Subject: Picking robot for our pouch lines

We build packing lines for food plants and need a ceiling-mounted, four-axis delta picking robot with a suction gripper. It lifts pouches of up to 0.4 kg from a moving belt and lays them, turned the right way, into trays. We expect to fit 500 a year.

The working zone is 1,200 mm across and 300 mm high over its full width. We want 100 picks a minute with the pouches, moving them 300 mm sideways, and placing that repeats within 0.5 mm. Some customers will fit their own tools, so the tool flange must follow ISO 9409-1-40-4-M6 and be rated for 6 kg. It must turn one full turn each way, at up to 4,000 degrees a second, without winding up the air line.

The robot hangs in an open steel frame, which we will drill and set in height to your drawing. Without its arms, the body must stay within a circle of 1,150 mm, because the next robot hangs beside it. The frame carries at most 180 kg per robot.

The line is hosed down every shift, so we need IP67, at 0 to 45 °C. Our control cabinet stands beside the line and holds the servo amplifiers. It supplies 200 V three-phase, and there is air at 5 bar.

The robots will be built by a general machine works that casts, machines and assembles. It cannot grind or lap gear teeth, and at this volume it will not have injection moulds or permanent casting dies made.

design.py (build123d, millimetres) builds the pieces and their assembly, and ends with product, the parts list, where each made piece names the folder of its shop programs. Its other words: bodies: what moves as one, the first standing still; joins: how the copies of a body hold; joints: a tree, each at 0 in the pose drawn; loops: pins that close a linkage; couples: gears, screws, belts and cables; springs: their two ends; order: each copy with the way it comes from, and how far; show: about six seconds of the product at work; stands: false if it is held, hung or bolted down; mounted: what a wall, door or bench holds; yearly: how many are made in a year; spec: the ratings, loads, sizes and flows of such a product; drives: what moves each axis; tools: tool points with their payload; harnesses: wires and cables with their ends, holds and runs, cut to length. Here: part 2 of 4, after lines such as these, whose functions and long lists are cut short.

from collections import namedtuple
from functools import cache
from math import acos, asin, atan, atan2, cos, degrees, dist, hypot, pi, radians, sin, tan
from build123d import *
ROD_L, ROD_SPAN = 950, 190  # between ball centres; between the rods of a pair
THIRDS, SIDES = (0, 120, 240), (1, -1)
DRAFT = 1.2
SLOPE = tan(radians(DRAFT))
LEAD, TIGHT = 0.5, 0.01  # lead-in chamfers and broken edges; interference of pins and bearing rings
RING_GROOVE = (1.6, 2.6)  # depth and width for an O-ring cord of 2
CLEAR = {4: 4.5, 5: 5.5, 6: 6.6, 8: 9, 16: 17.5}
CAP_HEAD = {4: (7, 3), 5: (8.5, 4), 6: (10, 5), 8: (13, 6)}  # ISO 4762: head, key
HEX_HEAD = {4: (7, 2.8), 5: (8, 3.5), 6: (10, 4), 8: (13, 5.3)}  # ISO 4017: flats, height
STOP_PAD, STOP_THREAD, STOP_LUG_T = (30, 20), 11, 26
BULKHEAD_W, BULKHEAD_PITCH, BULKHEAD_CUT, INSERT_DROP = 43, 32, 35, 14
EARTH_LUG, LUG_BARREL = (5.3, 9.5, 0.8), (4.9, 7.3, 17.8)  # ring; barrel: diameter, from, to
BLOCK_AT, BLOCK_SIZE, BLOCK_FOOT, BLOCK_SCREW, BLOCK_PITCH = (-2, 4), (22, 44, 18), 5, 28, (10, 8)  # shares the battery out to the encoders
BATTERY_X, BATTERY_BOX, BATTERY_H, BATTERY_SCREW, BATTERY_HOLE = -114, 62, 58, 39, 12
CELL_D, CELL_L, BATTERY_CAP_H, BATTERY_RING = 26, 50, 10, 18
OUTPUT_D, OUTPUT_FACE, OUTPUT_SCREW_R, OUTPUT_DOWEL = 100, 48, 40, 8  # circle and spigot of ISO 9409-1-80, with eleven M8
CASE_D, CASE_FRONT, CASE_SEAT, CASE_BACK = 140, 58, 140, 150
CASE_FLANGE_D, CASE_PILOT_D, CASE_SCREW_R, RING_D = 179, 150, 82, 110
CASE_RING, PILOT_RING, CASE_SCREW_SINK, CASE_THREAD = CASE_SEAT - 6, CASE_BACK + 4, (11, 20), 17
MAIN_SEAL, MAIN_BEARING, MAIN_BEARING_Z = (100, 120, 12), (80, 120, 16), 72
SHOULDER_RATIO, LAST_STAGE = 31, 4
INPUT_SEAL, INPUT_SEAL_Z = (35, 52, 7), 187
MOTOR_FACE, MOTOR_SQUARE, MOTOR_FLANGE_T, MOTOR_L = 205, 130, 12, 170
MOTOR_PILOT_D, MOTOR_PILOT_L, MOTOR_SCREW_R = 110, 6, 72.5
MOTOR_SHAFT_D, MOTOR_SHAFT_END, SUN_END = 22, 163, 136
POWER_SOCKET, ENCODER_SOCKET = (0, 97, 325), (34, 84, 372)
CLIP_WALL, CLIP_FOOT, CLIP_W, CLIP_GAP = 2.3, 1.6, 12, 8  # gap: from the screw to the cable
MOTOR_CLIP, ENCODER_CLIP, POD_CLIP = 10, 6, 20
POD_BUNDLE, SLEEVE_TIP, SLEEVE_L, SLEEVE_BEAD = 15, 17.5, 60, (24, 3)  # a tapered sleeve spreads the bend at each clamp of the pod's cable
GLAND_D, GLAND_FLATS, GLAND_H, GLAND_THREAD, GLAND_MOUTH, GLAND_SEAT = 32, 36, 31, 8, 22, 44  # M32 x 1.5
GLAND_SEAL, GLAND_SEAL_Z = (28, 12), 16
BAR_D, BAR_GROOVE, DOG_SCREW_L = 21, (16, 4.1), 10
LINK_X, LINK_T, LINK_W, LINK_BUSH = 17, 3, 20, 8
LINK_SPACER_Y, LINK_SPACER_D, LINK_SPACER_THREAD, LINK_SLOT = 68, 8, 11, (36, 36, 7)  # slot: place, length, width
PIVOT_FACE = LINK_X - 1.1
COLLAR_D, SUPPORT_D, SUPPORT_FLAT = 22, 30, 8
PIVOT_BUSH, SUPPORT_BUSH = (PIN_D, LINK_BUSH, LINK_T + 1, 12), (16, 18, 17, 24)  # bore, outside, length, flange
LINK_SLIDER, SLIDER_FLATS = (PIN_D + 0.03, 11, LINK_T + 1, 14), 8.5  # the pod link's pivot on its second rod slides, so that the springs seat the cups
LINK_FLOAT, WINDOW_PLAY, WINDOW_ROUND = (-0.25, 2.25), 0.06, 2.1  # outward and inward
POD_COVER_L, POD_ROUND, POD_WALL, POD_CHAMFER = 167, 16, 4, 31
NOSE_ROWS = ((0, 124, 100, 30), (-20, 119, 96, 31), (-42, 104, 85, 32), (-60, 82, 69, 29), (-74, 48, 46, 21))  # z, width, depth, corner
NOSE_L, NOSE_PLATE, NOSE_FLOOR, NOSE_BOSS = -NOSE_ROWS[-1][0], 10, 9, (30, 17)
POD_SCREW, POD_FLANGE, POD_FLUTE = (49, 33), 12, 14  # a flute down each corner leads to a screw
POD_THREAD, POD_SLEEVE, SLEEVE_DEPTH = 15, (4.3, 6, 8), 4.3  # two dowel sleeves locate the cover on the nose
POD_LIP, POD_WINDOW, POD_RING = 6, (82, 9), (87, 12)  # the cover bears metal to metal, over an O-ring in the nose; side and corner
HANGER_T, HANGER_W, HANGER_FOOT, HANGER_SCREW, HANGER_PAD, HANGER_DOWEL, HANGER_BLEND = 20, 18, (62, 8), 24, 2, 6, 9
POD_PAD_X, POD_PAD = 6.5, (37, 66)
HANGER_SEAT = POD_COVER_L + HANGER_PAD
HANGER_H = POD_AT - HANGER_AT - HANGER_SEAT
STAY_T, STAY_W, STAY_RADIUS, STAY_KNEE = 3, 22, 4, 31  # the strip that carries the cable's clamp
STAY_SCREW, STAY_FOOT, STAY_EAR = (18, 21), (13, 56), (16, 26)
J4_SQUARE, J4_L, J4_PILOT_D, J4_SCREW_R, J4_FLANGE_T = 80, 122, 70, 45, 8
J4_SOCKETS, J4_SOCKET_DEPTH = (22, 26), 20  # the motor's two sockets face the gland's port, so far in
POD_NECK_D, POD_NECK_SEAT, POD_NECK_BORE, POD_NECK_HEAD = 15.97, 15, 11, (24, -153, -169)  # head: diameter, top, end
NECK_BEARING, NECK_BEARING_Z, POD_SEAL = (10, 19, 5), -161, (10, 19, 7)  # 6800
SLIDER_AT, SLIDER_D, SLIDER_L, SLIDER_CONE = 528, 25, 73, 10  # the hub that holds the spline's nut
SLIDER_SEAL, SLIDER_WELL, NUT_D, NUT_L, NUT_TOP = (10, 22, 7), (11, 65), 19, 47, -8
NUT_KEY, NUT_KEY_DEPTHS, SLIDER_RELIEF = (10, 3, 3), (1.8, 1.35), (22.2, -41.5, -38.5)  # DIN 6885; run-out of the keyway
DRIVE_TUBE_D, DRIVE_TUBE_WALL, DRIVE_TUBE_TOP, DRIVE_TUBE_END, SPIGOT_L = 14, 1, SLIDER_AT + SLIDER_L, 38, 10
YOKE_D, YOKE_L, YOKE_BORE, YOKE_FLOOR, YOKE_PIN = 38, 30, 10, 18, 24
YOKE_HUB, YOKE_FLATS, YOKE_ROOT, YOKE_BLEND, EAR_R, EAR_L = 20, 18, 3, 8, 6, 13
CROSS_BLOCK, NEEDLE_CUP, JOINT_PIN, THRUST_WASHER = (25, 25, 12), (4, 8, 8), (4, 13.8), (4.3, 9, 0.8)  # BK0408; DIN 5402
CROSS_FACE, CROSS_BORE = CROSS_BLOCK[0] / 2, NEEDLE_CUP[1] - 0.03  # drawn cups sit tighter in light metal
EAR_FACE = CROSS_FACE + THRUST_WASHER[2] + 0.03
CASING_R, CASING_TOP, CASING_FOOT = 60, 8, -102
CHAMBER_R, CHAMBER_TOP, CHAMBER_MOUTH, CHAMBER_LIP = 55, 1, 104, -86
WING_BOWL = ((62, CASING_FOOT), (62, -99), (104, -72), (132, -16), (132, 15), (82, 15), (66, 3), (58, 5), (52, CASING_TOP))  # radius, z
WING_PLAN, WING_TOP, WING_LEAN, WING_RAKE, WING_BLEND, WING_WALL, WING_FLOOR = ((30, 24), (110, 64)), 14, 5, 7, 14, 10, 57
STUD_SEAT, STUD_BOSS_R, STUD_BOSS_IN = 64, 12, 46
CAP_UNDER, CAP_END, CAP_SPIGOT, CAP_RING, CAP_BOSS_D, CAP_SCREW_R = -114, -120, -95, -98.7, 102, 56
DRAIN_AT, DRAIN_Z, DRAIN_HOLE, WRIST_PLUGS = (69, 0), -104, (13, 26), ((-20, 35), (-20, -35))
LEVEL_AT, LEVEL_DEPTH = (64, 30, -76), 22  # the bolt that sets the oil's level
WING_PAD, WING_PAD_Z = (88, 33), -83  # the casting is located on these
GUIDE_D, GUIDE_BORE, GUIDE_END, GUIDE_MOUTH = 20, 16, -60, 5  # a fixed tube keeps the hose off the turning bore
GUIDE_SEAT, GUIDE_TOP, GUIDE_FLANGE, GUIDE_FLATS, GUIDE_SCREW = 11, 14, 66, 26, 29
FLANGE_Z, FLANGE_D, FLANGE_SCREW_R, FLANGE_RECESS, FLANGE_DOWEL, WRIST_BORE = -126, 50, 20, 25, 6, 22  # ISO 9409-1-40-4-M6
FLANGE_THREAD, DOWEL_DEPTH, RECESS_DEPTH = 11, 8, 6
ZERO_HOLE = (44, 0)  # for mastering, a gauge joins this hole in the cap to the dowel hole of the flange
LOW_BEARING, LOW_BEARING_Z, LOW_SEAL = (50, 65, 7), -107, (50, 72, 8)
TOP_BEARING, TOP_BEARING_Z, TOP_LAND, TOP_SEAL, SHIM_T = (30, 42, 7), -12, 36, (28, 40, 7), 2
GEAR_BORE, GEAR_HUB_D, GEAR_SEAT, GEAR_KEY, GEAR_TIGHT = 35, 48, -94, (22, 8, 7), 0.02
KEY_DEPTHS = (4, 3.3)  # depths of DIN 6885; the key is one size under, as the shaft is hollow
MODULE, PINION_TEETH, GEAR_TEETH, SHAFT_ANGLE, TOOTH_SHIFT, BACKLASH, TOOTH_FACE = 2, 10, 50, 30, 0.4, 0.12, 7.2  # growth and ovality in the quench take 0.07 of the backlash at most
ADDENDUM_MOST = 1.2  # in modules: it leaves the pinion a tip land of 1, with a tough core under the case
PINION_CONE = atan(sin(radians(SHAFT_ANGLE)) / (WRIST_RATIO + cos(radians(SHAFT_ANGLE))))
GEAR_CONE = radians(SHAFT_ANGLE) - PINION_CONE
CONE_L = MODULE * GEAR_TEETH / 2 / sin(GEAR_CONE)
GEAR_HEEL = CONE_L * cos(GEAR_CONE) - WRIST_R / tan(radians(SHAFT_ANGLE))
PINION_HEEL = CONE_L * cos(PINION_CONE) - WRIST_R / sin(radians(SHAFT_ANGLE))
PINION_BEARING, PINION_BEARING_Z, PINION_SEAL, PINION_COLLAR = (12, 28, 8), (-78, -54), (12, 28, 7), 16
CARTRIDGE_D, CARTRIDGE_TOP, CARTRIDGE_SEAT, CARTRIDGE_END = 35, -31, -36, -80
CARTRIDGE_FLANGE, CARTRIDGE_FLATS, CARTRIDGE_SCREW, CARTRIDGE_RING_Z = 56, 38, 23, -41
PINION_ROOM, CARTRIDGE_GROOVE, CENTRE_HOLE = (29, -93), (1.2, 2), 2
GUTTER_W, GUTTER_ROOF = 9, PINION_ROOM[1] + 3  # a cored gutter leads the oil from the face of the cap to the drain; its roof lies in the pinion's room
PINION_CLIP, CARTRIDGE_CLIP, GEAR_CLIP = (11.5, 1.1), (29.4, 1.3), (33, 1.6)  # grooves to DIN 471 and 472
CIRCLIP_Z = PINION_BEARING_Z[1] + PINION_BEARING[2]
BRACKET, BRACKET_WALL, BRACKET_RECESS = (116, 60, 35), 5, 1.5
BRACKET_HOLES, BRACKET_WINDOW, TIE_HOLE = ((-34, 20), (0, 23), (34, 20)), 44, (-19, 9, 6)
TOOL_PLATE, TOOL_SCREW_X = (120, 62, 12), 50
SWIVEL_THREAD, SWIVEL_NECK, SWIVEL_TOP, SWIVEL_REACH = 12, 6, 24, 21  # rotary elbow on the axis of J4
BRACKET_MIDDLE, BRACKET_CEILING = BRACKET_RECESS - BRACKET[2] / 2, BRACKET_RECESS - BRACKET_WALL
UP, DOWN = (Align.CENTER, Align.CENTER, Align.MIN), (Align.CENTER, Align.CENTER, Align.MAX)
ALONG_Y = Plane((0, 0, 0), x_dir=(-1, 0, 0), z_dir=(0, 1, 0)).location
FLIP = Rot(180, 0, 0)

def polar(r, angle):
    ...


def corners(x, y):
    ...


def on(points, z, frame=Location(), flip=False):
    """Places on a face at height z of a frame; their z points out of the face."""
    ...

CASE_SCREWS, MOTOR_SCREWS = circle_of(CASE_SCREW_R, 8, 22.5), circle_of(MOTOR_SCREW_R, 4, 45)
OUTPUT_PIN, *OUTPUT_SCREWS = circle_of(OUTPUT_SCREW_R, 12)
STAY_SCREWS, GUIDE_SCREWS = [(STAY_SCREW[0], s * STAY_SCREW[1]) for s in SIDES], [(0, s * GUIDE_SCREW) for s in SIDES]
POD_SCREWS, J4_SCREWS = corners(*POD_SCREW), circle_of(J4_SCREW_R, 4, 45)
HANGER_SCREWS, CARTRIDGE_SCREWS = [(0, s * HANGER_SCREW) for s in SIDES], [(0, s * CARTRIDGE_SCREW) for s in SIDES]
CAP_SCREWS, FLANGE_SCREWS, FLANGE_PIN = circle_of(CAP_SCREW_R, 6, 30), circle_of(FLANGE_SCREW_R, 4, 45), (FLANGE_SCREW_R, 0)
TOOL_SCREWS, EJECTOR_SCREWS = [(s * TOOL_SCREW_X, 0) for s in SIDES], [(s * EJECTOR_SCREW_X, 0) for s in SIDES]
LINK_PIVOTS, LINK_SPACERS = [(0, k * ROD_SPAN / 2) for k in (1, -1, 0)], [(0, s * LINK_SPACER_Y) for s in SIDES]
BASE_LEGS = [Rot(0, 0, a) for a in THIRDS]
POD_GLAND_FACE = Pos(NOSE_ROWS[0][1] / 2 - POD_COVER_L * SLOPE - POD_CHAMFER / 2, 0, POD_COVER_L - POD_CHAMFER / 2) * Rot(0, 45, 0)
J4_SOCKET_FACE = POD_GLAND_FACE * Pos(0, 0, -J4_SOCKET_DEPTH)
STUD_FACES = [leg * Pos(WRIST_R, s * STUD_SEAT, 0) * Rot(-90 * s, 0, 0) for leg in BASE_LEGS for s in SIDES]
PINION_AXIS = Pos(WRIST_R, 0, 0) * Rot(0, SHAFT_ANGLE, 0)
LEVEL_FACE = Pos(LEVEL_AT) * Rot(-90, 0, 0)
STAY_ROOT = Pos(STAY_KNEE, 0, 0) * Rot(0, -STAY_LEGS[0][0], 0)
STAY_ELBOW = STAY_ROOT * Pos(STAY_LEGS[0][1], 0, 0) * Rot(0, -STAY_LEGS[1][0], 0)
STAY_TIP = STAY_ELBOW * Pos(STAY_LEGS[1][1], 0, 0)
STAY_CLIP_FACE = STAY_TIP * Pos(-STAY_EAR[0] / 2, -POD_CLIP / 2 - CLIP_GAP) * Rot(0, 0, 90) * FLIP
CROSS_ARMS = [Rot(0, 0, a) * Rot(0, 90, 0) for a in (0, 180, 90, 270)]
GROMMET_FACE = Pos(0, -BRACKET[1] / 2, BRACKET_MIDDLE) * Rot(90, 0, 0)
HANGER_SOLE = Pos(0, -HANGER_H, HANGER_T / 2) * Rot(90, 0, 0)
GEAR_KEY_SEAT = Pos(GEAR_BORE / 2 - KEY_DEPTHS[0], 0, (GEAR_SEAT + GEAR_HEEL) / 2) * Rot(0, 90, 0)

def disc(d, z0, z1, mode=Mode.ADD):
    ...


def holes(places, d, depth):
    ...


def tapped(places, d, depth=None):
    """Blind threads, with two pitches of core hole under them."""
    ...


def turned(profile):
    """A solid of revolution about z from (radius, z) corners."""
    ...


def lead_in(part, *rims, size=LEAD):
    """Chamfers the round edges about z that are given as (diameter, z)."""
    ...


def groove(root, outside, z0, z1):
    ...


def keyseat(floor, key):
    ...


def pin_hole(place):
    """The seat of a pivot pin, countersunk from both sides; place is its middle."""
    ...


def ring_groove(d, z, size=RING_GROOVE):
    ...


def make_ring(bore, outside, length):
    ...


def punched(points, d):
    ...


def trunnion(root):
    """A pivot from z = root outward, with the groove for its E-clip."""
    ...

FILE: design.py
def make_shaft_support():
    with BuildPart() as support:
        disc(SUPPORT_D, -PIVOT_FACE, PIVOT_FACE)
        chamfer(support.edges().filter_by(GeomType.CIRCLE), 2)
        add(trunnion(PIVOT_FACE))
        with Locations(Rot(0, -90, 0)):
            disc(2 * SUPPORT_D, SUPPORT_FLAT, SUPPORT_D, Mode.SUBTRACT)
            disc(SUPPORT_BUSH[1], -SUPPORT_D, SUPPORT_D, Mode.SUBTRACT)
            with Locations((0, 0, SUPPORT_FLAT)):
                Cone(SUPPORT_BUSH[1] / 2 - LEAD, SUPPORT_BUSH[1] / 2 + LEAD, 2 * LEAD, align=DOWN, mode=Mode.SUBTRACT)
    return support.part


def make_cross_plate():
    with BuildPart() as plate:
        with BuildSketch():
            SlotCenterToCenter(ROD_SPAN, LINK_W, rotation=90)
            punched(LINK_PIVOTS, LINK_BUSH)
            punched(LINK_SPACERS, CLEAR[4])
            with Locations(*[(0, s * LINK_SLOT[0]) for s in SIDES]):
                SlotOverall(*LINK_SLOT[1:], rotation=90, mode=Mode.SUBTRACT)
        extrude(amount=LINK_T)
    return plate.part


def link_window(inset=0):
    """The slider's way in a plate of the pod link."""
    out, inward = LINK_FLOAT
    with BuildSketch() as window, Locations((0, (out + inward - ROD_SPAN) / 2)):
        RectangleRounded(SLIDER_FLATS + WINDOW_PLAY - 2 * inset, LINK_SLIDER[1] + inward - out - 2 * inset, WINDOW_ROUND - min(inset, 2))
    return window.sketch


def make_pod_link_plate():
    with BuildPart() as plate:
        add(make_cross_plate())
        extrude(link_window(), LINK_T, mode=Mode.SUBTRACT)
    return plate.part


def make_link_slider():
    with BuildPart() as slider:
        add(make_bush(*LINK_SLIDER))
        with Locations(*[(s * (SLIDER_FLATS / 2 + 2), 0, 0) for s in SIDES]):
            Box(4, LINK_SLIDER[1], LINK_T, align=DOWN, mode=Mode.SUBTRACT)
    return slider.part


def make_plate_spacer():
    with BuildPart() as spacer:
        disc(LINK_SPACER_D, -LINK_X, LINK_X)
        tapped([Pos(0, 0, LINK_X), FLIP * Pos(0, 0, LINK_X)], 4, LINK_SPACER_THREAD)
    return spacer.part


# ======== Motor pod and drive shaft


def pod_square(side, corner, more=0):
    """An outline round the motor's flange."""
    with BuildSketch() as outline:
        RectangleRounded(side + 2 * more, side + 2 * more, corner + more)
    return outline.sketch


def pod_flutes(wall):
    with BuildPart() as flute:
        with BuildSketch(Plane.XY.offset(POD_FLANGE - wall / 2)), Locations((10, 0)):
            SlotCenterToCenter(20, POD_FLUTE + 2 * wall)
        extrude(amount=POD_COVER_L, taper=-DRAFT)
    return [Pos(x, y) * Rot(0, 0, 45 + 90 * k) * flute.part for k, (x, y) in enumerate(POD_SCREWS)]


@cache
def pod_shell(wall=0, stock=0):
    """The pod's cover from outside, or with a wall the room in it."""
    _, wide, deep, corner = NOSE_ROWS[0]
    with BuildPart() as shell:
        for z in (POD_LIP if wall else -stock, POD_COVER_L - wall):
            with BuildSketch(Plane.XY.offset(z)):
                less = wall + z * SLOPE
                RectangleRounded(wide - 2 * less, deep - 2 * less, corner - less)
        loft(ruled=True)
        fillet(shell.edges().group_by(Axis.Z)[-1], POD_ROUND - wall)
        split(bisect_by=Plane(POD_GLAND_FACE).offset(-GLAND_THREAD if wall else stock), keep=Keep.BOTTOM)
        add(pod_flutes(wall), mode=Mode.SUBTRACT)
        if wall:  # bosses for the screws of nose, hanger and stay and for the dowel, and the way in for the motor
            with Locations(*POD_SCREWS):
                Cylinder(7, POD_FLANGE - 1, align=UP, mode=Mode.SUBTRACT)
            for points, r, high in ((HANGER_SCREWS, 6.5, 19), (STAY_SCREWS, 5, 16), ([(0, 0)], 6.5, 8)):
                with Locations(*on(points, POD_COVER_L)):
                    Cone(r, r + 1.5, high, align=DOWN, mode=Mode.SUBTRACT)
            extrude(pod_square(*POD_WINDOW, -stock).moved(Pos(0, 0, POD_LIP)), -POD_LIP - stock - 1)
        else:  # a machined pad for the hanger and the stay
            with BuildSketch(Plane.XY.offset(POD_COVER_L - 2)), Locations((POD_PAD_X, 0)):
                RectangleRounded(*POD_PAD, 4)
            extrude(amount=2 + HANGER_PAD + stock, taper=8)
    return shell.part


def make_pod_cover():
    with BuildPart() as cover:
        add(pod_shell())
        add(pod_shell(POD_WALL), mode=Mode.SUBTRACT)
        holes(on(POD_SCREWS, 0, flip=True), CLEAR[4], POD_FLANGE + 1)
        holes(on(POD_SCREWS[::2], 0, flip=True), POD_SLEEVE[1] + 0.02, SLEEVE_DEPTH)
        tapped(on(HANGER_SCREWS, HANGER_SEAT), 6)
        holes([Pos(0, 0, HANGER_SEAT)], HANGER_DOWEL, HANGER_DOWEL)
        tapped(on(STAY_SCREWS, HANGER_SEAT), 4)
        holes([POD_GLAND_FACE], GLAND_D, GLAND_THREAD + 3)
    return cover.part


@cache
def nose_body(wall=0):
    """The pod's nose from outside, or with a wall the room in it."""
    with BuildPart() as nose:
        for k, (z, wide, deep, corner) in enumerate(NOSE_ROWS):
            with BuildSketch(Plane.XY.offset(z)):
                less = wall * (1 + k * k / 20)
                RectangleRounded(wide - 2 * less, deep - 2 * less, corner - less)
        loft()
        if wall:
            split(bisect_by=Plane.XY.offset(-NOSE_PLATE), keep=Keep.BOTTOM)
            split(bisect_by=Plane.XY.offset(NOSE_FLOOR - NOSE_L))
            fillet(nose.edges().group_by(Axis.Z)[-1], 3)
            holes(on(POD_SCREWS, 0), 14, POD_THREAD + 7)
            disc(NOSE_BOSS[0], -NOSE_L, NOSE_BOSS[1] - NOSE_L, Mode.SUBTRACT)
    return nose.part


def make_pod_nose():
    with BuildPart() as nose:
        add(nose_body())
        add(nose_body(POD_WALL), mode=Mode.SUBTRACT)
        disc(J4_PILOT_D, -NOSE_PLATE - 1, 0, Mode.SUBTRACT)
        disc(POD_NECK_SEAT, -NOSE_L, -NOSE_L / 2, Mode.SUBTRACT)
        lead_in(nose, (J4_PILOT_D, 0), (POD_NECK_SEAT, -NOSE_L), size=0.3)
        tapped(on(POD_SCREWS, 0), 4, POD_THREAD)
        holes(on(POD_SCREWS[::2], 0), POD_SLEEVE[1] - 2 * TIGHT, SLEEVE_DEPTH)
        holes(on(J4_SCREWS, 0), 5, NOSE_PLATE + 1)
        with BuildSketch():
            add(pod_square(*POD_RING, RING_GROOVE[1] / 2))
            add(pod_square(*POD_RING, -RING_GROOVE[1] / 2), mode=Mode.SUBTRACT)
        extrude(amount=-RING_GROOVE[0], mode=Mode.SUBTRACT)
    return nose.part


def make_pod_neck():
    """It stands still and stays the pod in the lower cross link, so that the rods carry the pod's weight."""
    head, top, end = POD_NECK_HEAD
    seat, floor = POD_NECK_SEAT + 0.04, NECK_BEARING_Z + NECK_BEARING[2]
    with BuildPart() as neck:
        disc(seat, -NOSE_L, NOSE_BOSS[1] - NOSE_L)
        disc(POD_NECK_D, top, -NOSE_L)
        disc(head, end, top)
        disc(POD_NECK_BORE, end, 0, Mode.SUBTRACT)
        disc(NECK_BEARING[1] - TIGHT, end, floor, Mode.SUBTRACT)
        disc(NECK_BEARING[1] - 4, end, floor + 0.5, Mode.SUBTRACT)
        lead_in(neck, (seat, NOSE_BOSS[1] - NOSE_L), (head, top), (head, end), (NECK_BEARING[1], end))
    return neck.part


def make_cable_stay():
    """Its foot lies on z = 0, the pod's pad; it rises along the cable to an ear for the clamp."""
    with BuildPart() as stay:
        with BuildSketch(Plane.XZ):
            with BuildLine() as underside:
                FilletPolyline((STAY_SCREW[0], 0), *[(p.position.X, p.position.Z) for p in (STAY_ROOT, STAY_ELBOW, STAY_TIP)], radius=STAY_RADIUS + STAY_T)
                offset(underside.line, STAY_T, side=Side.LEFT)
            make_face()
        extrude(amount=STAY_W / 2, both=True)
        with BuildSketch(), Locations((STAY_SCREW[0], 0)):
            RectangleRounded(*STAY_FOOT, 3)
        with BuildSketch(Plane(STAY_TIP)) as ear:
            Rectangle(*STAY_EAR, align=Align.MAX)
            fillet(ear.vertices().group_by(Axis.Y)[0], 6)
        extrude(amount=STAY_T)
        holes(on(STAY_SCREWS, STAY_T), CLEAR[4], STAY_T)
        holes([STAY_CLIP_FACE], CLEAR[5], STAY_T)
    return stay.part


def make_pod_hanger():
    """It lies flat, with its pivot at the origin and its foot toward -y."""
    wide, thick = HANGER_FOOT
    with BuildPart() as hanger:
        with BuildSketch() as side:
            Circle(HANGER_W / 2)
            Rectangle(HANGER_W, HANGER_H, align=(Align.CENTER, Align.MAX))
            with Locations((0, thick / 2 - HANGER_H)):
                Rectangle(wide, thick)
            fillet([v for v in side.vertices() if abs(v.Y + HANGER_H - thick) < 0.01 and abs(v.X) < HANGER_W], HANGER_BLEND)
        extrude(amount=HANGER_T)
        pin_hole(Pos(0, 0, HANGER_T / 2))
        holes([HANGER_SOLE * Pos(s * HANGER_SCREW, 0) for s in SIDES], CLEAR[6], thick)
        holes([HANGER_SOLE], HANGER_DOWEL + 0.02, HANGER_DOWEL + 1)
    return hanger.part


def make_sliding_hub():
    """It holds the nut of the ball spline, and shuts its grease in; z = 0 at its mouth."""
    r, spigot, end = SLIDER_D / 2, DRIVE_TUBE_D - 2 * DRIVE_TUBE_WALL - 0.1, -SLIDER_L - SPIGOT_L
    with BuildPart() as hub:
        add(turned([(0, 0), (0, -SLIDER_L), (DRIVE_TUBE_D / 2, -SLIDER_L), (DRIVE_TUBE_D / 2, 2 - SLIDER_L), (r, 2 + SLIDER_CONE - SLIDER_L), (r, 0)]))
        disc(spigot, end, -SLIDER_L)
        holes([Location()], *SLIDER_WELL)
        disc(NUT_D + 0.03, NUT_TOP - NUT_L, 0, Mode.SUBTRACT)
        disc(SLIDER_SEAL[1], -SLIDER_SEAL[2], 0, Mode.SUBTRACT)
        lead_in(hub, (spigot, end), (SLIDER_D, 0), (SLIDER_SEAL[1], 0), (NUT_D, -SLIDER_SEAL[2]), size=0.4)
        groove(NUT_D, *SLIDER_RELIEF)
        with Locations((NUT_D / 2, 0, 0)):
            Box(2 * NUT_KEY_DEPTHS[1], NUT_KEY[1], -SLIDER_RELIEF[1], align=DOWN, mode=Mode.SUBTRACT)
    return hub.part


def make_drive_tube():
    return make_ring(DRIVE_TUBE_D - 2 * DRIVE_TUBE_WALL, DRIVE_TUBE_D, ROD_L - DRIVE_TUBE_TOP - DRIVE_TUBE_END)


def make_shaft_stub():
    bore = DRIVE_TUBE_D - 2 * DRIVE_TUBE_WALL - 0.1
    with BuildPart() as stub:
        disc(YOKE_BORE - 0.02, YOKE_FLOOR, YOKE_L)
        disc(DRIVE_TUBE_D, YOKE_L, DRIVE_TUBE_END)
        disc(bore, DRIVE_TUBE_END, DRIVE_TUBE_END + SPIGOT_L)
        lead_in(stub, (YOKE_BORE, YOKE_FLOOR), (bore, DRIVE_TUBE_END + SPIGOT_L))
        holes([Pos(0, YOKE_BORE / 2, YOKE_PIN) * ALONG_Y], 3, YOKE_BORE + 1)
    return stub.part


def yoke_blank():
    r = YOKE_D / 2
    with BuildPart() as blank:
        add(turned([(0, -EAR_R), (r - 3, -EAR_R), (r, 3 - EAR_R), (r, YOKE_FLOOR + 2), (YOKE_HUB / 2, YOKE_L), (0, YOKE_L)]))
        disc(YOKE_BORE, YOKE_FLOOR - 1, YOKE_L, Mode.SUBTRACT)
        lead_in(blank, (YOKE_BORE, YOKE_L))
    return blank.part


def yoke_side():
    """A yoke seen along its pins: slim ears, which pass those of the other yoke, on a wider hub."""
    half = [(EAR_R, 0), (EAR_R, EAR_L), (YOKE_FLATS / 2, YOKE_FLOOR + 2), (YOKE_FLATS / 2, YOKE_L + 1)]
    with BuildSketch() as side:
        Polygon(*half, *[(-x, y) for x, y in half[::-1]], align=None)
        fillet(side.vertices().group_by(Axis.Y)[1], YOKE_BLEND)
        Circle(EAR_R)
    return side.sketch


@cache
def make_universal_joint_yoke():
    """Its pins lie along x and its hub along +z."""
    with BuildPart() as yoke:
        add(yoke_blank())
        extrude(Plane.YZ * yoke_side(), YOKE_D, both=True, mode=Mode.INTERSECT)
        with BuildSketch(Plane.XZ):
            RectangleRounded(2 * EAR_FACE, 2 * YOKE_FLOOR, YOKE_ROOT)
        extrude(amount=YOKE_FLATS, both=True, mode=Mode.SUBTRACT)
        holes([CROSS_ARMS[0] * Pos(0, 0, YOKE_D / 2)], JOINT_PIN[0] - 2 * TIGHT, YOKE_D + 1)
        holes([Pos(0, YOKE_FLATS / 2, YOKE_PIN) * ALONG_Y], 3, YOKE_FLATS + 1)
    return yoke.part


def make_universal_joint_cross():  # a block with two bores, each for a pair of needle cups
    with BuildPart() as cross:
        Box(*CROSS_BLOCK)
        for arm in CROSS_ARMS[::2]:
            holes([arm * Pos(0, 0, CROSS_FACE)], CROSS_BORE, 2 * CROSS_FACE + 1)
    return cross.part


# ======== Wrist


def casing_plan(z):
    """The casing's outline at a height: a drum and three wings, blended."""
    (x0, y0), (x1, y1) = WING_PLAN
    drop = abs(z)
    less, front = drop * tan(radians(WING_LEAN)), x1 - drop * tan(radians(WING_RAKE))
    wide = y1 - less - (x1 - front) * (y1 - y0) / (x1 - x0)
    with BuildSketch() as plan:
        Circle(CASING_R - (drop + CASING_FOOT) * SLOPE)
        with Locations(*BASE_LEGS):
            Polygon((x0, less - y0), (front, -wide), (front, wide), (x0, y0 - less), align=None)
        fillet([v for v in plan.vertices() if hypot(v.X, v.Y) < front], WING_BLEND)
        fillet([v for v in plan.vertices() if hypot(v.X, v.Y) > front], 5)
    return plan.sketch


def wing_notch(floor):
    """Leaves two cheeks that carry a pair of ball studs, with a sloping floor between them."""
    (x0, y0), (x1, y1) = WING_PLAN
    with BuildPart() as notch:
        with Locations(PINION_AXIS * Pos(0, 0, -floor)):
            Box(160, 200, 120, align=UP)
        split(bisect_by=Plane.YZ.offset(x0 + 10))
        for s in SIDES:
            split(bisect_by=Plane((x0, s * y0, 0), z_dir=(y1 - y0, s * (x0 - x1), (x1 - x0) * tan(radians(WING_LEAN)))).offset(WING_WALL))
        fillet([e for e in notch.faces().sort_by(Axis((0, 0, 0), Plane(PINION_AXIS).z_dir))[0].edges() if abs(e.center().Y) > 1], 4)
        with Locations((0, 0, CASING_FOOT)):
            Cone(CASING_R + 4, CASING_R + 1, 140, align=UP, rotation=(0, 0, 180), mode=Mode.SUBTRACT)
    return notch.part


def wing_notches():
    return [leg * wing_notch(floor) for leg, floor in zip(BASE_LEGS, (2 - CARTRIDGE_SEAT, WING_FLOOR, WING_FLOOR))]


@cache
def casing_blank():
    with BuildPart() as blank:
        for z in (CASING_FOOT, 0, WING_TOP):
            with BuildSketch(Plane.XY.offset(z)):
                add(casing_plan(z))
        loft(ruled=True)
        fillet(blank.edges().group_by(Axis.Z)[-1], 4)
        add(turned([(0, CASING_TOP), (0, CASING_FOOT), *WING_BOWL]), mode=Mode.INTERSECT)
    return blank.part


def casing_bosses(stock=0):
    rim = [(STUD_BOSS_R, stock * 0.75)] if stock else [(STUD_BOSS_R, -LEAD), (STUD_BOSS_R - LEAD, 0)]
    boss = turned([(0, STUD_BOSS_IN - STUD_SEAT - 1), (STUD_BOSS_R - 3, STUD_BOSS_IN - STUD_SEAT), (STUD_BOSS_R, STUD_BOSS_IN - STUD_SEAT + 3), *rim, (0, stock)])
    with BuildPart() as bosses:
        add(turned([(0, CASING_FOOT - stock), (CASING_R - 1, CASING_FOOT - stock), (CASING_R - 0.9, CASING_FOOT + 1), (0, CASING_FOOT + 1)]))
        add([face * boss for face in STUD_FACES])
        with BuildSketch(Plane(PINION_AXIS).offset(CARTRIDGE_SEAT - 5)), Locations((3, 0)):  # seat of the pinion cartridge
            SlotOverall(CARTRIDGE_FLANGE, CARTRIDGE_FLATS + 2, rotation=90)
        extrude(amount=(5 + stock) / cos(radians(SHAFT_ANGLE)), dir=(0, 0, 1))
        with Locations((*DRAIN_AT, DRAIN_Z - stock)):
            Cone(7.5 - stock / 7, 11, 24 + stock, align=UP)
        with Locations(*on(GUIDE_SCREWS, CASING_TOP - 1)):
            Cone(6, 5 - stock / 4, GUIDE_SEAT + stock - CASING_TOP + 1, align=UP)
        with Locations(*[leg * Pos(WING_PAD[0], s * WING_PAD[1], WING_PAD_Z) for leg in BASE_LEGS for s in SIDES]):
            Cone(6, 7, 12, align=UP)
    return list(bosses.solids())


@cache
def casing_room(stock=0, prints=1):
    mouth, seat, boss = CHAMBER_MOUTH / 2 - stock, TOP_LAND / 2 - stock, TOP_BEARING[1] / 2 + 5
    foot, top = CASING_FOOT - stock - prints, CASING_TOP + prints
    with BuildPart() as pocket:  # lightens the two plain wings
        with BuildSketch(Plane.XZ):
            Polygon((45, -84), (64, -84), (85, -67), (45, -44), align=None)
        extrude(amount=22, both=True)
        fillet(pocket.edges(), 4)
    with BuildPart() as gutter:
        with BuildSketch(Plane.XY.offset(CAP_SPIGOT)):
            SlotCenterPoint((CHAMBER_R, 0), DRAIN_AT, GUTTER_W)
        extrude(amount=-CAP_SPIGOT)
        fillet(gutter.edges().group_by(Axis.Z)[0], 1)
        split(bisect_by=Plane(PINION_AXIS).offset(GUTTER_ROOF), keep=Keep.BOTTOM)
    with BuildPart() as room:
        add(turned([(0, foot), (mouth, foot), (mouth, CHAMBER_LIP - stock), (CHAMBER_R, CHAMBER_LIP + 3), (CHAMBER_R + 1.5, CHAMBER_TOP - 4), (CHAMBER_R - 2.5, CHAMBER_TOP),
                    (boss + 3, CHAMBER_TOP), (boss, CHAMBER_TOP - 3), (boss, TOP_BEARING_Z - 1), (seat, TOP_BEARING_Z - 1), (seat, top), (0, top)]))
        add([gutter.part, *[leg * pocket.part for leg in BASE_LEGS[1:]]])
        holes(on(GUIDE_SCREWS, CHAMBER_TOP), 11, 7)
    return room.part


@cache
def make_wrist_casing():
    with BuildPart() as casing:
        add(casing_blank())
        add(wing_notches(), mode=Mode.SUBTRACT)
        add(casing_bosses())
        add(casing_room(), mode=Mode.SUBTRACT)
        disc(TOP_BEARING[1], TOP_BEARING_Z - 2, TOP_BEARING_Z + TOP_BEARING[2] + SHIM_T, Mode.SUBTRACT)
        disc(TOP_SEAL[1], CASING_TOP - TOP_SEAL[2], CASING_TOP, Mode.SUBTRACT)
        lead_in(casing, (CHAMBER_MOUTH, CASING_FOOT), (TOP_SEAL[1], CASING_TOP))
        r, end = CARTRIDGE_D / 2, CARTRIDGE_END - 1
        add(PINION_AXIS * turned([(0, CARTRIDGE_SEAT + 1), (0, PINION_ROOM[1]), (PINION_ROOM[0] / 2, PINION_ROOM[1]), (PINION_ROOM[0] / 2, end), (r, end), (r, CARTRIDGE_SEAT - LEAD), (r + LEAD + 1, CARTRIDGE_SEAT + 1)]), mode=Mode.SUBTRACT)
        tapped(on(CARTRIDGE_SCREWS, CARTRIDGE_SEAT, PINION_AXIS) + on(CAP_SCREWS, CASING_FOOT, flip=True) + on(GUIDE_SCREWS, GUIDE_SEAT), 4)
        holes(STUD_FACES, 10, STUD_SEAT - STUD_BOSS_IN + 2)
        holes(on(WRIST_PLUGS, CASING_TOP), 10, CASING_TOP)  # M10 x 1: fill and vent
        holes([LEVEL_FACE * Pos(0, 0, 15)], 18, 15)
        holes([LEVEL_FACE], 5, LEVEL_DEPTH)
        holes([LEVEL_FACE, *on([DRAIN_AT], DRAIN_Z, flip=True)], 6, DRAIN_HOLE[0])
        holes(on([DRAIN_AT], DRAIN_Z, flip=True), 5, DRAIN_HOLE[1])
    return casing.part


def make_hose_guide():
    with BuildPart() as guide:
        disc(GUIDE_FLANGE, GUIDE_SEAT, GUIDE_TOP)
        disc(GUIDE_D, GUIDE_END, GUIDE_SEAT)
        disc(GUIDE_BORE, GUIDE_END, GUIDE_TOP, Mode.SUBTRACT)
        fillet(guide.edges().group_by(Axis.Z)[-1].sort_by(SortBy.RADIUS)[0], GUIDE_MOUTH)
        lead_in(guide, (GUIDE_D, GUIDE_END), (GUIDE_BORE, GUIDE_END))
        Box(GUIDE_FLATS, 100, 200, mode=Mode.INTERSECT)
        holes(on(GUIDE_SCREWS, GUIDE_TOP), CLEAR[4], GUIDE_TOP - GUIDE_SEAT)
    return guide.part


def make_wrist_cap():
    land = LOW_BEARING[1] - 5
    with BuildPart() as cap:
        disc(2 * CASING_R - 0.6, CAP_UNDER, CASING_FOOT)
        disc(CAP_BOSS_D, CAP_END, CAP_UNDER)
        disc(CHAMBER_MOUTH - 0.08, CASING_FOOT, CAP_SPIGOT)
        disc(land, CAP_END, CAP_SPIGOT, Mode.SUBTRACT)
        disc(LOW_BEARING[1] - TIGHT, LOW_BEARING_Z - SHIM_T, CAP_SPIGOT, Mode.SUBTRACT)
        disc(LOW_SEAL[1], CAP_END, CAP_END + LOW_SEAL[2], Mode.SUBTRACT)
        lead_in(cap, (CHAMBER_MOUTH, CAP_SPIGOT), (LOW_BEARING[1], CAP_SPIGOT), (LOW_SEAL[1], CAP_END), (CAP_BOSS_D, CAP_END), (2 * CASING_R - 0.6, CAP_UNDER), size=0.8)
        ring_groove(CHAMBER_MOUTH, CAP_RING)
        holes(on(CAP_SCREWS, CASING_FOOT), CLEAR[4], CASING_FOOT - CAP_UNDER)
        holes(on([ZERO_HOLE], CAP_END, flip=True), FLANGE_DOWEL, DOWEL_DEPTH)
    return cap.part

def make_output_shaft():
    collar, top = LOW_BEARING_Z + LOW_BEARING[2], CASING_TOP + 2
    with BuildPart() as shaft:
        disc(FLANGE_D - 0.03, FLANGE_Z, LOW_BEARING_Z - 1)
        disc(LOW_BEARING[0] + TIGHT, LOW_BEARING_Z - 1, collar)
        disc(LOW_BEARING[0] + 4, collar, collar + 3)
        disc(GEAR_BORE + 5, collar, GEAR_SEAT)
        disc(GEAR_BORE + GEAR_TIGHT, GEAR_SEAT, GEAR_HEEL + 5)
        disc(TOP_BEARING[0] + 3, GEAR_SEAT, TOP_BEARING_Z)
        disc(TOP_BEARING[0] + TIGHT, TOP_BEARING_Z, TOP_BEARING_Z + TOP_BEARING[2] + 1)
        disc(TOP_SEAL[0], TOP_BEARING_Z, top)
        disc(WRIST_BORE, FLANGE_Z, top, Mode.SUBTRACT)
        disc(FLANGE_RECESS, FLANGE_Z, FLANGE_Z + RECESS_DEPTH, Mode.SUBTRACT)
        lead_in(shaft, (FLANGE_D, FLANGE_Z), (FLANGE_RECESS, FLANGE_Z), (TOP_SEAL[0], top), (WRIST_BORE, top), (GEAR_BORE, GEAR_HEEL + 5), (TOP_BEARING[0], TOP_BEARING_Z + TOP_BEARING[2] + 1))
        groove(GEAR_CLIP[0], GEAR_BORE + 1, GEAR_HEEL, GEAR_HEEL + GEAR_CLIP[1])
        keyseat(GEAR_KEY_SEAT, GEAR_KEY)
        tapped(on(FLANGE_SCREWS, FLANGE_Z, flip=True), 6, FLANGE_THREAD)
        holes(on([FLANGE_PIN], FLANGE_Z, flip=True), FLANGE_DOWEL, DOWEL_DEPTH)
    return shaft.part


def tooth_gap(teeth, cone, shift):
    """Half of one gap of a bevel gear in the plane of its heel: the flank from tip to foot, and the root."""
    height, base = CONE_L * cos(cone), asin(sin(cone) * cos(radians(20)))

    def unrolled(angle):
        return acos(min(1, cos(angle) / cos(base))) / sin(base) - acos(min(1, tan(base) / tan(angle)))

    half = (pi / 2 - 2 * shift * tan(radians(20)) + BACKLASH / MODULE / 2) / teeth
    tip, foot, root = (cone + atan(min(shift + k, ADDENDUM_MOST) * MODULE / CONE_L) for k in (1, -0.9, -1.3))
    angles = [tip + (foot - tip) * k / 6 for k in range(7)]
    return [polar(height * tan(a), degrees(half - unrolled(cone) + unrolled(a))) for a in angles], (height * tan(root), 0)


def bevel_teeth(teeth, cone, shift, heel):
    flank, root = tooth_gap(teeth, cone, shift)
    other, height = [(x, -y) for x, y in flank], CONE_L * cos(cone)
    sections = []
    for drop in (0, TOOTH_FACE):
        edges = []
        for k in range(teeth):
            def at(point, ahead=0):
                return (Rot(0, 0, (k + ahead) * 360 / teeth) * Pos(Vector(point) * (1 - drop / height))).position + Vector(0, 0, heel - drop)
            edges += [Edge.make_spline([at(p) for p in other]), Edge.make_three_point_arc(at(other[-1]), at(root), at(flank[-1])),
                      Edge.make_spline([at(p) for p in flank[::-1]]), Edge.make_line(at(flank[0]), at(other[0], 1))]
        sections.append(Wire(edges))
    return Solid.make_loft(sections, ruled=True)


def make_ring_gear():  # a plain disc, which stays round in the quench
    with BuildPart() as gear:
        add(bevel_teeth(GEAR_TEETH, GEAR_CONE, -TOOTH_SHIFT, GEAR_HEEL))
        disc(GEAR_HUB_D, GEAR_SEAT, GEAR_HEEL - 1)
        disc(GEAR_BORE, GEAR_SEAT, GEAR_HEEL + 1, Mode.SUBTRACT)
        lead_in(gear, (GEAR_BORE, GEAR_SEAT))
        with Locations((GEAR_BORE / 2, 0, GEAR_SEAT)):
            Box(2 * KEY_DEPTHS[1], GEAR_KEY[1], GEAR_HEEL - GEAR_SEAT + 1, align=UP, mode=Mode.SUBTRACT)
    return gear.part


def make_pinion_shaft():
    journal = PINION_BEARING[0] + TIGHT
    with BuildPart() as pinion:
        disc(PINION_COLLAR, PINION_HEEL, PINION_BEARING_Z[0])
        disc(journal, PINION_BEARING_Z[0], -YOKE_L)
        disc(YOKE_BORE - 0.02, -YOKE_L, -YOKE_FLOOR)
        lead_in(pinion, (journal, -YOKE_L), (YOKE_BORE, -YOKE_FLOOR))
        with Locations((0, 0, -YOKE_FLOOR)):
            Cone(0, CENTRE_HOLE * tan(radians(30)), CENTRE_HOLE, align=DOWN, mode=Mode.SUBTRACT)
        groove(PINION_CLIP[0], journal + 1, CIRCLIP_Z, CIRCLIP_Z + PINION_CLIP[1])
        holes([Pos(YOKE_BORE / 2, 0, -YOKE_PIN) * Rot(0, 90, 0)], 3, YOKE_BORE + 1)
        add(bevel_teeth(PINION_TEETH, PINION_CONE, TOOTH_SHIFT, PINION_HEEL).rotate(Axis.Z, 180 / PINION_TEETH))
    return pinion.part


def make_pinion_cartridge():
    bore = PINION_BEARING[1]
    with BuildPart() as cartridge:
        disc(CARTRIDGE_FLANGE - 2, CARTRIDGE_SEAT, CARTRIDGE_TOP)
        disc(CARTRIDGE_D - 0.05, CARTRIDGE_END, CARTRIDGE_SEAT)
        disc(bore - 4, CARTRIDGE_END, CARTRIDGE_TOP, Mode.SUBTRACT)
        disc(bore - TIGHT, PINION_BEARING_Z[0], CARTRIDGE_TOP, Mode.SUBTRACT)
        lead_in(cartridge, (CARTRIDGE_D, CARTRIDGE_END), (bore, CARTRIDGE_TOP))
        groove(CARTRIDGE_CLIP[0], bore - 1, CIRCLIP_Z, CIRCLIP_Z + CARTRIDGE_CLIP[1])
        ring_groove(CARTRIDGE_D, CARTRIDGE_RING_Z, CARTRIDGE_GROOVE)
        Box(CARTRIDGE_FLATS, 100, 200, mode=Mode.INTERSECT)
        holes(on(CARTRIDGE_SCREWS, CARTRIDGE_TOP), CLEAR[4], CARTRIDGE_TOP - CARTRIDGE_SEAT)
    return cartridge.part


def make_bearing_shim():  # ground to suit each wrist, for 0.02 of preload on the flange's bearings
    return make_ring(TOP_BEARING[1] - 4, TOP_BEARING[1] - 0.2, SHIM_T)


def make_mesh_shim():  # ground to suit each pair of gears: it lifts the ring gear until the backlash is right
    return make_ring(LOW_BEARING[1] - 5, LOW_BEARING[1] - 0.2, SHIM_T)


def make_bearing_spacer():
    return make_ring(PINION_BEARING[0] + 0.2, PINION_COLLAR, PINION_BEARING_Z[1] - PINION_BEARING_Z[0] - PINION_BEARING[2])


# ======== Gripper


def make_gripper_bracket():
    length, deep, high = BRACKET
    under = BRACKET_RECESS - high
    with BuildPart() as bracket:
        with BuildSketch(Plane.YZ), Locations((0, BRACKET_MIDDLE)):
            Rectangle(deep, high)
            Rectangle(deep - 2 * BRACKET_WALL, high - 2 * BRACKET_WALL, mode=Mode.SUBTRACT)
        extrude(amount=length / 2, both=True)
        for x, d in BRACKET_HOLES:
            holes([Pos(x, deep / 2, BRACKET_MIDDLE) * ALONG_Y], d, deep)
        holes([GROMMET_FACE * Pos(*TIE_HOLE[:2])], TIE_HOLE[2], BRACKET_WALL)
        disc(FLANGE_D, 0, BRACKET_RECESS, Mode.SUBTRACT)  # takes the ISO 9409-1 spigot
        holes([Location()], SWIVEL_THREAD + 0.2, BRACKET_WALL)
        holes(on(FLANGE_SCREWS, 0), CLEAR[6], BRACKET_WALL)
        holes(on([FLANGE_PIN], 0), FLANGE_DOWEL + 0.1, BRACKET_WALL)
        with BuildSketch(Plane.XY.offset(under)):  # lets the key at the flange screws
            RectangleRounded(BRACKET_WINDOW, BRACKET_WINDOW, 6)
        extrude(amount=BRACKET_WALL, mode=Mode.SUBTRACT)
        holes(on(TOOL_SCREWS, under, flip=True), 5, BRACKET_WALL)
    return bracket.part


def make_gripper_plate():
    with BuildPart() as plate:
        with BuildSketch():
            RectangleRounded(*TOOL_PLATE[:2], 4)
            punched(TOOL_SCREWS, CLEAR[5])
            punched(EJECTOR_SCREWS, CLEAR[4])
        extrude(amount=TOOL_PLATE[2])
    return plate.part


# ======== Bought parts


def hexagon(flats, z0, z1, mode=Mode.ADD):
    with BuildPart(mode=Mode.PRIVATE) as prism:
        with BuildSketch(Plane.XY.offset(z0)):
            RegularPolygon(flats / 2, 6, major_radius=False)
        extrude(amount=z1 - z0)
    add(prism.part, mode=mode)


@cache
def make_cap_screw(d, length):
    head, key = CAP_HEAD[d]
    with BuildPart() as screw:
        add(turned([(0, -length), (d / 2 - 0.5, -length), (d / 2, 0.5 - length), (d / 2, 0), (head / 2, 0), (head / 2, 0.9 * d), (head / 2 - 0.1 * d, d), (0, d)]))
        hexagon(key, 0.45 * d, d, Mode.SUBTRACT)
    return screw.part


@cache
def make_hex_bolt(d, length):
    flats, high = HEX_HEAD[d]
    with BuildPart() as bolt:
        add(turned([(0, -length), (d / 2 - 0.5, -length), (d / 2, 0.5 - length), (d / 2, 0), (0, 0)]))
        hexagon(flats, 0, high)
    return bolt.part


@cache
def make_set_screw(d, length):
    with BuildPart() as screw:
        disc(d, -length, 0)
        lead_in(screw, (d, -length))
        hexagon(d / 2, -0.4 * length, 0, Mode.SUBTRACT)
    return screw.part


def make_dog_screw():
    with BuildPart() as screw:
        add(make_set_screw(6, DOG_SCREW_L - 3))
        disc(4, -DOG_SCREW_L, -5)
    return screw.part


@cache
def make_dowel(d, length):
    with BuildPart() as dowel:
        disc(d, 0, length)
        lead_in(dowel, (d, 0), (d, length), size=d / 10)
    return dowel.part


def make_key(length, width, height):
    with BuildPart() as key:
        with BuildSketch():
            SlotOverall(length, width)
        extrude(amount=height)
    return key.part


@cache
def make_open_ring(bore, outside, thick, gap):
    """A circlip, an E-clip or a spring pin."""
    with BuildPart() as clip:
        add(make_ring(bore, outside, thick))
        Box(outside, gap, thick, align=(Align.MIN, Align.CENTER, Align.MIN), mode=Mode.SUBTRACT)
    return clip.part


@cache
def make_o_ring(bore, cord):
    with BuildPart() as ring:
        Torus((bore + cord) / 2, cord / 2)
    return ring.part


def make_pod_o_ring():
    """As it lies in its groove."""
    with BuildPart() as ring:
        path = pod_square(*POD_RING).wire()
        with BuildSketch(Plane(path @ 0, z_dir=path % 0)):
            Circle(1)
        sweep(path=path)
    return ring.part


@cache
def make_shaft_seal(bore, outside, width):
    r, rim = bore / 2, outside / 2
    return turned([(r + 0.8, 0), (rim, 0), (rim, width), (rim - 1.5, width), (rim - 1.5, 2), (r + 2.5, 2), (r + 2.5, width - 1), (r + 0.8, width - 1), (r, width - 2), (r, width - 2.5)])


def make_inner_ring(bore, outside, width):
    return make_ring(bore, bore + 0.32 * (outside - bore), width)


def make_outer_ring(bore, outside, width):
    return make_ring(bore + 0.32 * (outside - bore) + 0.06, outside, width)


def make_raced_ring(size, outer):
    """A ring of a thin section bearing: the outer one with its row of balls, the inner one with their race."""
    bore, outside, width = size
    with BuildPart() as ring:
        add(make_outer_ring(*size) if outer else make_inner_ring(*size))
        with Locations((0, 0, width / 2)):
            Torus((bore + outside) / 4, 1.75 if outer else 1.78, mode=Mode.ADD if outer else Mode.SUBTRACT)
    return ring.part


def make_shaft_circlip(groove_d, thick, lug, back, hole, gap):
    inner, across = groove_d / 2, gap / 2 + hole
    with BuildPart() as ring:
        with BuildSketch() as flat:
            with Locations((0, 0.2 * back)):
                Circle(inner + 0.8 * back)
            with Locations((-across, -0.6 * inner), (across, -0.6 * inner)):
                Rectangle(2 * hole, inner + lug, align=(Align.CENTER, Align.MAX))
            Circle(inner + lug, mode=Mode.INTERSECT)
            Circle(inner, mode=Mode.SUBTRACT)
            Rectangle(gap, inner + 2 * lug, align=(Align.CENTER, Align.MAX), mode=Mode.SUBTRACT)
            fillet(flat.vertices(), 0.15 * back)
            punched([(s * across, -((inner + lug - hole) ** 2 - across**2) ** 0.5) for s in SIDES], hole)
        extrude(amount=thick)
    return ring.part


def make_bush(bore, outside, length, flange):
    return turned([(bore / 2, 1 - length), (outside / 2, 1 - length), (outside / 2, 0), (flange / 2, 0), (flange / 2, 1), (bore / 2, 1)])


def make_eye_bolt():
    with BuildPart() as bolt:
        add(turned([(0, -20.5), (5, -20.5), (6, -19.5), (6, 0), (15, 0), (15, 4.5), (3.5, 10), (0, 10)]))
        with Locations(Location((0, 0, 27.5), (90, 0, 0))):
            Torus(21, 6)
    return bolt.part


def make_stop_pad():
    d, high = STOP_PAD
    with BuildPart() as pad:
        disc(d, 0, high)
        fillet(pad.edges().group_by(Axis.Z)[-1], 3)
        disc(8, 0, STOP_THREAD, Mode.SUBTRACT)
    return pad.part


@cache
def make_gland():
    with BuildPart() as gland:
        disc(GLAND_D, -GLAND_THREAD, GLAND_H)
        fillet(gland.edges().group_by(Axis.Z)[-1], 3)
        hexagon(GLAND_FLATS, 0, GLAND_H / 4)
        hexagon(GLAND_FLATS, 0.4 * GLAND_H, 0.8 * GLAND_H)
        disc(GLAND_MOUTH, 0, GLAND_H, Mode.SUBTRACT)
        disc(GLAND_SEAL[0], GLAND_SEAL_Z, GLAND_SEAL_Z + GLAND_SEAL[1], Mode.SUBTRACT)
        disc(GLAND_SEAL[0] - 2, -GLAND_THREAD, GLAND_SEAL_Z, Mode.SUBTRACT)
    return gland.part


def make_gland_seal(lines):
    with BuildPart() as seal:
        with BuildSketch(Plane.XY.offset(GLAND_SEAL_Z)):
            Circle(GLAND_SEAL[0] / 2)
            for x, y, d in lines.values():
                punched([(x, y)], d)
        extrude(amount=GLAND_SEAL[1])
    return seal.part


def make_bend_sleeve():
    """z = 0 in the middle of its clamp."""
    (bead, high), bore, r, half = SLEEVE_BEAD, POD_BUNDLE / 2, POD_CLIP / 2, CLIP_W / 2
    return turned([(bore, -half - high), (bead / 2, -half - high), (bead / 2, -half), (r, -half), (r, half), (SLEEVE_TIP / 2, SLEEVE_L), (bore, SLEEVE_L)])


def clip_eye(bundle):
    """The middle of a clamp's eye, with z along the cable."""
    return Pos(bundle / 2 + CLIP_GAP, 0, bundle / 2 + CLIP_WALL) * ALONG_Y


@cache
def make_p_clip(bundle):
    """Its screw stands at the origin; the bundle runs along y."""
    with BuildPart() as clip:
        with BuildSketch(Plane.XZ):
            with Locations((-6, 0)):
                Rectangle(bundle / 2 + CLIP_GAP + 5, CLIP_FOOT, align=(Align.MIN, Align.MIN))
            with Locations((bundle / 2 + CLIP_GAP, bundle / 2 + CLIP_WALL)):
                Circle(bundle / 2 + CLIP_WALL)
                Circle(bundle / 2, mode=Mode.SUBTRACT)
        extrude(amount=CLIP_W / 2, both=True)
        disc(5.3, 0, CLIP_FOOT, Mode.SUBTRACT)
    return clip.part


def make_lock_nut():
    with BuildPart() as nut:
        hexagon(8, 0, 4.7)
        disc(7.5, 0, 6.2)
        disc(5, 0, 6.2, Mode.SUBTRACT)
    return nut.part


def make_earth_lug():
    """The wire leaves along +y."""
    d, start, end = LUG_BARREL
    with BuildPart() as lug:
        disc(EARTH_LUG[1], 0, EARTH_LUG[2])
        Box(d - 1, start + 1, EARTH_LUG[2], align=(Align.CENTER, Align.MIN, Align.MIN))
        disc(EARTH_LUG[0], 0, EARTH_LUG[2], Mode.SUBTRACT)
        add(Pos(0, start, d / 2 - 0.4) * ALONG_Y * make_ring(d - 1.1, d, end - start))
    return lug.part


def make_distribution_block():
    """Two rows of five push-in clamps; the clamps of a row are one pole."""
    with BuildPart() as block:
        Box(*BLOCK_SIZE, align=UP)
        with BuildSketch():
            SlotCenterToCenter(2 * BLOCK_SCREW, 10, rotation=90)
            punched([(0, s * BLOCK_SCREW) for s in SIDES], CLEAR[4])
        extrude(amount=BLOCK_FOOT)
        with Locations((0, 0, BLOCK_SIZE[2])), GridLocations(*BLOCK_PITCH, 2, 5):
            Cylinder(1.5, 8, align=DOWN, mode=Mode.SUBTRACT)
    return block.part


def make_bulkhead_socket(size):
    long = size.pitch - 10
    with BuildPart() as lever:  # locks the hood; it stands open
        with BuildSketch(Plane.XZ):
            Rectangle(BULKHEAD_W + 14, 34, align=(Align.CENTER, Align.MIN))
            Rectangle(BULKHEAD_W + 6, 29, align=(Align.CENTER, Align.MIN), mode=Mode.SUBTRACT)
        extrude(amount=5, both=True)
        with Locations((0, 0, 5)):
            Cylinder(3, BULKHEAD_W + 10, rotation=(0, 90, 0))
    with BuildPart() as socket:
        with BuildSketch():
            RectangleRounded(BULKHEAD_W, size.pitch + 10, 4)
            punched(corners(BULKHEAD_PITCH / 2, size.pitch / 2), CLEAR[4])
        extrude(amount=5)
        with BuildSketch():
            RectangleRounded(BULKHEAD_W, long, 5)
        extrude(amount=28)
        add([Pos(0, s * (long / 2 - 22), 11) * Rot(-30 * s, 0, 0) * lever.part for s in SIDES])
        with Locations((0, 0, 19)):
            Box(BULKHEAD_CUT - 1, size.cut - 1, 9, align=UP, mode=Mode.SUBTRACT)
            with GridLocations(7, 8, 4, size.cut // 8 - 1):
                Box(2, 2, 7, align=UP)
        Box(BULKHEAD_CUT - 3, size.cut - 3, INSERT_DROP, align=DOWN)
    return socket.part


def make_air_bulkhead():
    with BuildPart() as union:
        disc(12, -18, 14)
        hexagon(19, 0, 5)
        disc(6, -18, 14, Mode.SUBTRACT)
    return union.part


def make_battery_box():
    with BuildPart() as box:
        with BuildSketch():
            RectangleRounded(BATTERY_BOX, BATTERY_BOX, 10)
        extrude(amount=BATTERY_H)
        with BuildSketch():
            SlotCenterToCenter(2 * BATTERY_SCREW, 14, rotation=90)
            punched([(0, s * BATTERY_SCREW) for s in SIDES], CLEAR[5])
        extrude(amount=5)
        holes(on(corners(CELL_D / 2 + 1, CELL_D / 2 + 1), BATTERY_H), CELL_D + 0.4, CELL_L)
        tapped([Pos(0, 0, BATTERY_H)], 4)
        groove(BATTERY_RING + 2 - RING_GROOVE[1], BATTERY_RING + 2 + RING_GROOVE[1], 0, RING_GROOVE[0])
    return box.part


def make_battery_cap():
    with BuildPart() as cap:
        with BuildSketch():
            RectangleRounded(BATTERY_BOX, BATTERY_BOX, 10)
        extrude(amount=8)
        fillet(cap.edges().group_by(Axis.Z)[-1], 3)
        disc(14, 8, BATTERY_CAP_H)
        disc(CLEAR[4], 0, BATTERY_CAP_H, Mode.SUBTRACT)
    return cap.part


def make_reducer_case():  # two-stage planetary reducer; its gears are drawn at their pitch circles
    with BuildPart() as case:
        disc(CASE_D - 0.07, CASE_FRONT, CASE_SEAT)
        disc(CASE_FLANGE_D, CASE_SEAT, CASE_BACK)
        disc(CASE_PILOT_D - 0.07, CASE_BACK, CASE_BACK + 8)
        disc(RING_D, CASE_FRONT, CASE_BACK + 8, Mode.SUBTRACT)
        disc(MAIN_BEARING[1], CASE_FRONT, MAIN_BEARING_Z + MAIN_BEARING[2], Mode.SUBTRACT)
        lead_in(case, (CASE_D, CASE_FRONT), (CASE_PILOT_D, CASE_BACK + 8), size=1)
        ring_groove(CASE_D, CASE_RING)
        ring_groove(CASE_PILOT_D, PILOT_RING)
        holes(on(CASE_SCREWS, CASE_BACK), CLEAR[6], CASE_BACK - CASE_SEAT)
    return case.part


def planets(ratio, z0, z1):
    sun = RING_D / (ratio - 1)
    with PolarLocations((RING_D + sun) / 4, 3):
        disc((RING_D - sun) / 2 - 0.4, z0, z1)
        disc(14, z0 - 2, z1)


def make_reducer_output():
    shoulder = MAIN_BEARING_Z + MAIN_BEARING[2]
    with BuildPart() as carrier:
        disc(OUTPUT_D - 0.02, OUTPUT_FACE, MAIN_BEARING_Z - 1)
        disc(MAIN_BEARING[0] + 10, OUTPUT_FACE, shoulder + 8)
        groove(MAIN_BEARING[0], OUTPUT_D, MAIN_BEARING_Z, shoulder)
        lead_in(carrier, (OUTPUT_D, OUTPUT_FACE))
        planets(LAST_STAGE, shoulder + 9, SUN_END - 13)
        tapped(on(OUTPUT_SCREWS, OUTPUT_FACE, flip=True), 8, 15)
        holes(on([OUTPUT_PIN], OUTPUT_FACE, flip=True), OUTPUT_DOWEL, 8)
    return carrier.part


def make_reducer_first_stage():
    with BuildPart() as carrier:
        disc(RING_D / (LAST_STAGE - 1), MAIN_BEARING_Z + MAIN_BEARING[2] + 8.1, SUN_END - 12)
        disc(90, SUN_END - 12, SUN_END - 1)
        planets(SHOULDER_RATIO / LAST_STAGE, SUN_END, SUN_END + 18)
        disc(13, SUN_END - 8, SUN_END - 1, Mode.SUBTRACT)
    return carrier.part


def make_input_pinion():
    with BuildPart() as pinion:
        disc(RING_D / (SHOULDER_RATIO / LAST_STAGE - 1), SUN_END, MOTOR_SHAFT_END)
        disc(INPUT_SEAL[0], MOTOR_SHAFT_END - 6, INPUT_SEAL_Z + 9)
        lead_in(pinion, (INPUT_SEAL[0], MOTOR_SHAFT_END - 6), size=1.5)
        disc(MOTOR_SHAFT_D, MOTOR_SHAFT_END, MOTOR_FACE, Mode.SUBTRACT)
        disc(CLEAR[6], SUN_END, MOTOR_FACE, Mode.SUBTRACT)
        with Locations((MOTOR_SHAFT_D / 2, 0, MOTOR_SHAFT_END)):
            Box(5.6, 6, 40, align=UP, mode=Mode.SUBTRACT)
    return pinion.part


def make_motor_frame():
    """Shoulder servo motor; z = 0 on its mounting face."""
    with BuildPart() as frame:
        with BuildSketch():
            RectangleRounded(MOTOR_SQUARE, MOTOR_SQUARE, 20)
            punched(MOTOR_SCREWS, CLEAR[8])
        extrude(amount=MOTOR_FLANGE_T)
        with BuildSketch():
            RegularPolygon(MOTOR_SQUARE / 2 - 1, 8, major_radius=False, rotation=22.5)
        extrude(amount=MOTOR_L)
        disc(MOTOR_PILOT_D - 0.03, -MOTOR_PILOT_L, 0)
        ring_groove(MOTOR_PILOT_D, -MOTOR_PILOT_L / 2)
        add(turned([(0, -6), (14, -6), (14, 2), (26, 2), (26, 17), (59, 17), (59, 152), (23.5, 152), (23.5, 166), (12, 166), (12, MOTOR_L), (0, MOTOR_L)]), mode=Mode.SUBTRACT)
        x, y, z = POWER_SOCKET
        with Locations((x, y + 15, z - MOTOR_FACE)):
            Box(30, 48, 36, align=(Align.CENTER, Align.MAX, Align.MIN))
    return frame.part


def make_stator(bore, outside, stack, head):
    r, rim = bore / 2, outside / 2
    return turned([(r, 0), (r + 2, 0), (r + 2, -head), (rim - 3, -head), (rim - 3, 0), (rim, 0), (rim, stack), (rim - 3, stack), (rim - 3, stack + head), (r + 2, stack + head), (r + 2, stack), (r, stack)])


def make_motor_rotor():
    end = MOTOR_SHAFT_END - MOTOR_FACE
    with BuildPart() as rotor:
        disc(MOTOR_SHAFT_D, end, 0)
        disc(25, -6, 17)
        disc(30, 17, 120)
        disc(70.8, 32, 104)  # magnets
        disc(25, 120, 152)
        disc(90, 120, 124)  # brake disc
        disc(20, 152, MOTOR_L + 8)
        disc(50, MOTOR_L + 8, MOTOR_L + 10)  # code disc
        with Locations((MOTOR_SHAFT_D / 2, 0, end + 3)):
            Box(5, 6, 26, align=UP)
        tapped([Pos(0, 0, end) * FLIP], 6, 16)
    return rotor.part


def make_motor_encoder():
    x, y, z = ENCODER_SOCKET
    with BuildPart() as encoder:
        disc(92, MOTOR_L, MOTOR_L + 34)
        fillet(encoder.edges().group_by(Axis.Z)[-1], 6)
        with Locations((x, y + 9, MOTOR_L)):
            Box(18, y, 20, align=(Align.CENTER, Align.MAX, Align.MIN))
        with Locations((x, y)):
            disc(16, z - MOTOR_FACE, MOTOR_L)
        disc(70, MOTOR_L, MOTOR_L + 24, Mode.SUBTRACT)
    return encoder.part


def wrist_socket_box():
    """It stands on the motor's back, and slopes toward the gland."""
    with BuildPart() as box:
        with Locations((J4_SOCKET_FACE.position.X, 0, J4_L)):
            Box(J4_SOCKETS[0] * cos(pi / 4), J4_SOCKETS[1], 30, align=UP)
        split(bisect_by=Plane(J4_SOCKET_FACE), keep=Keep.BOTTOM)
    return box.part
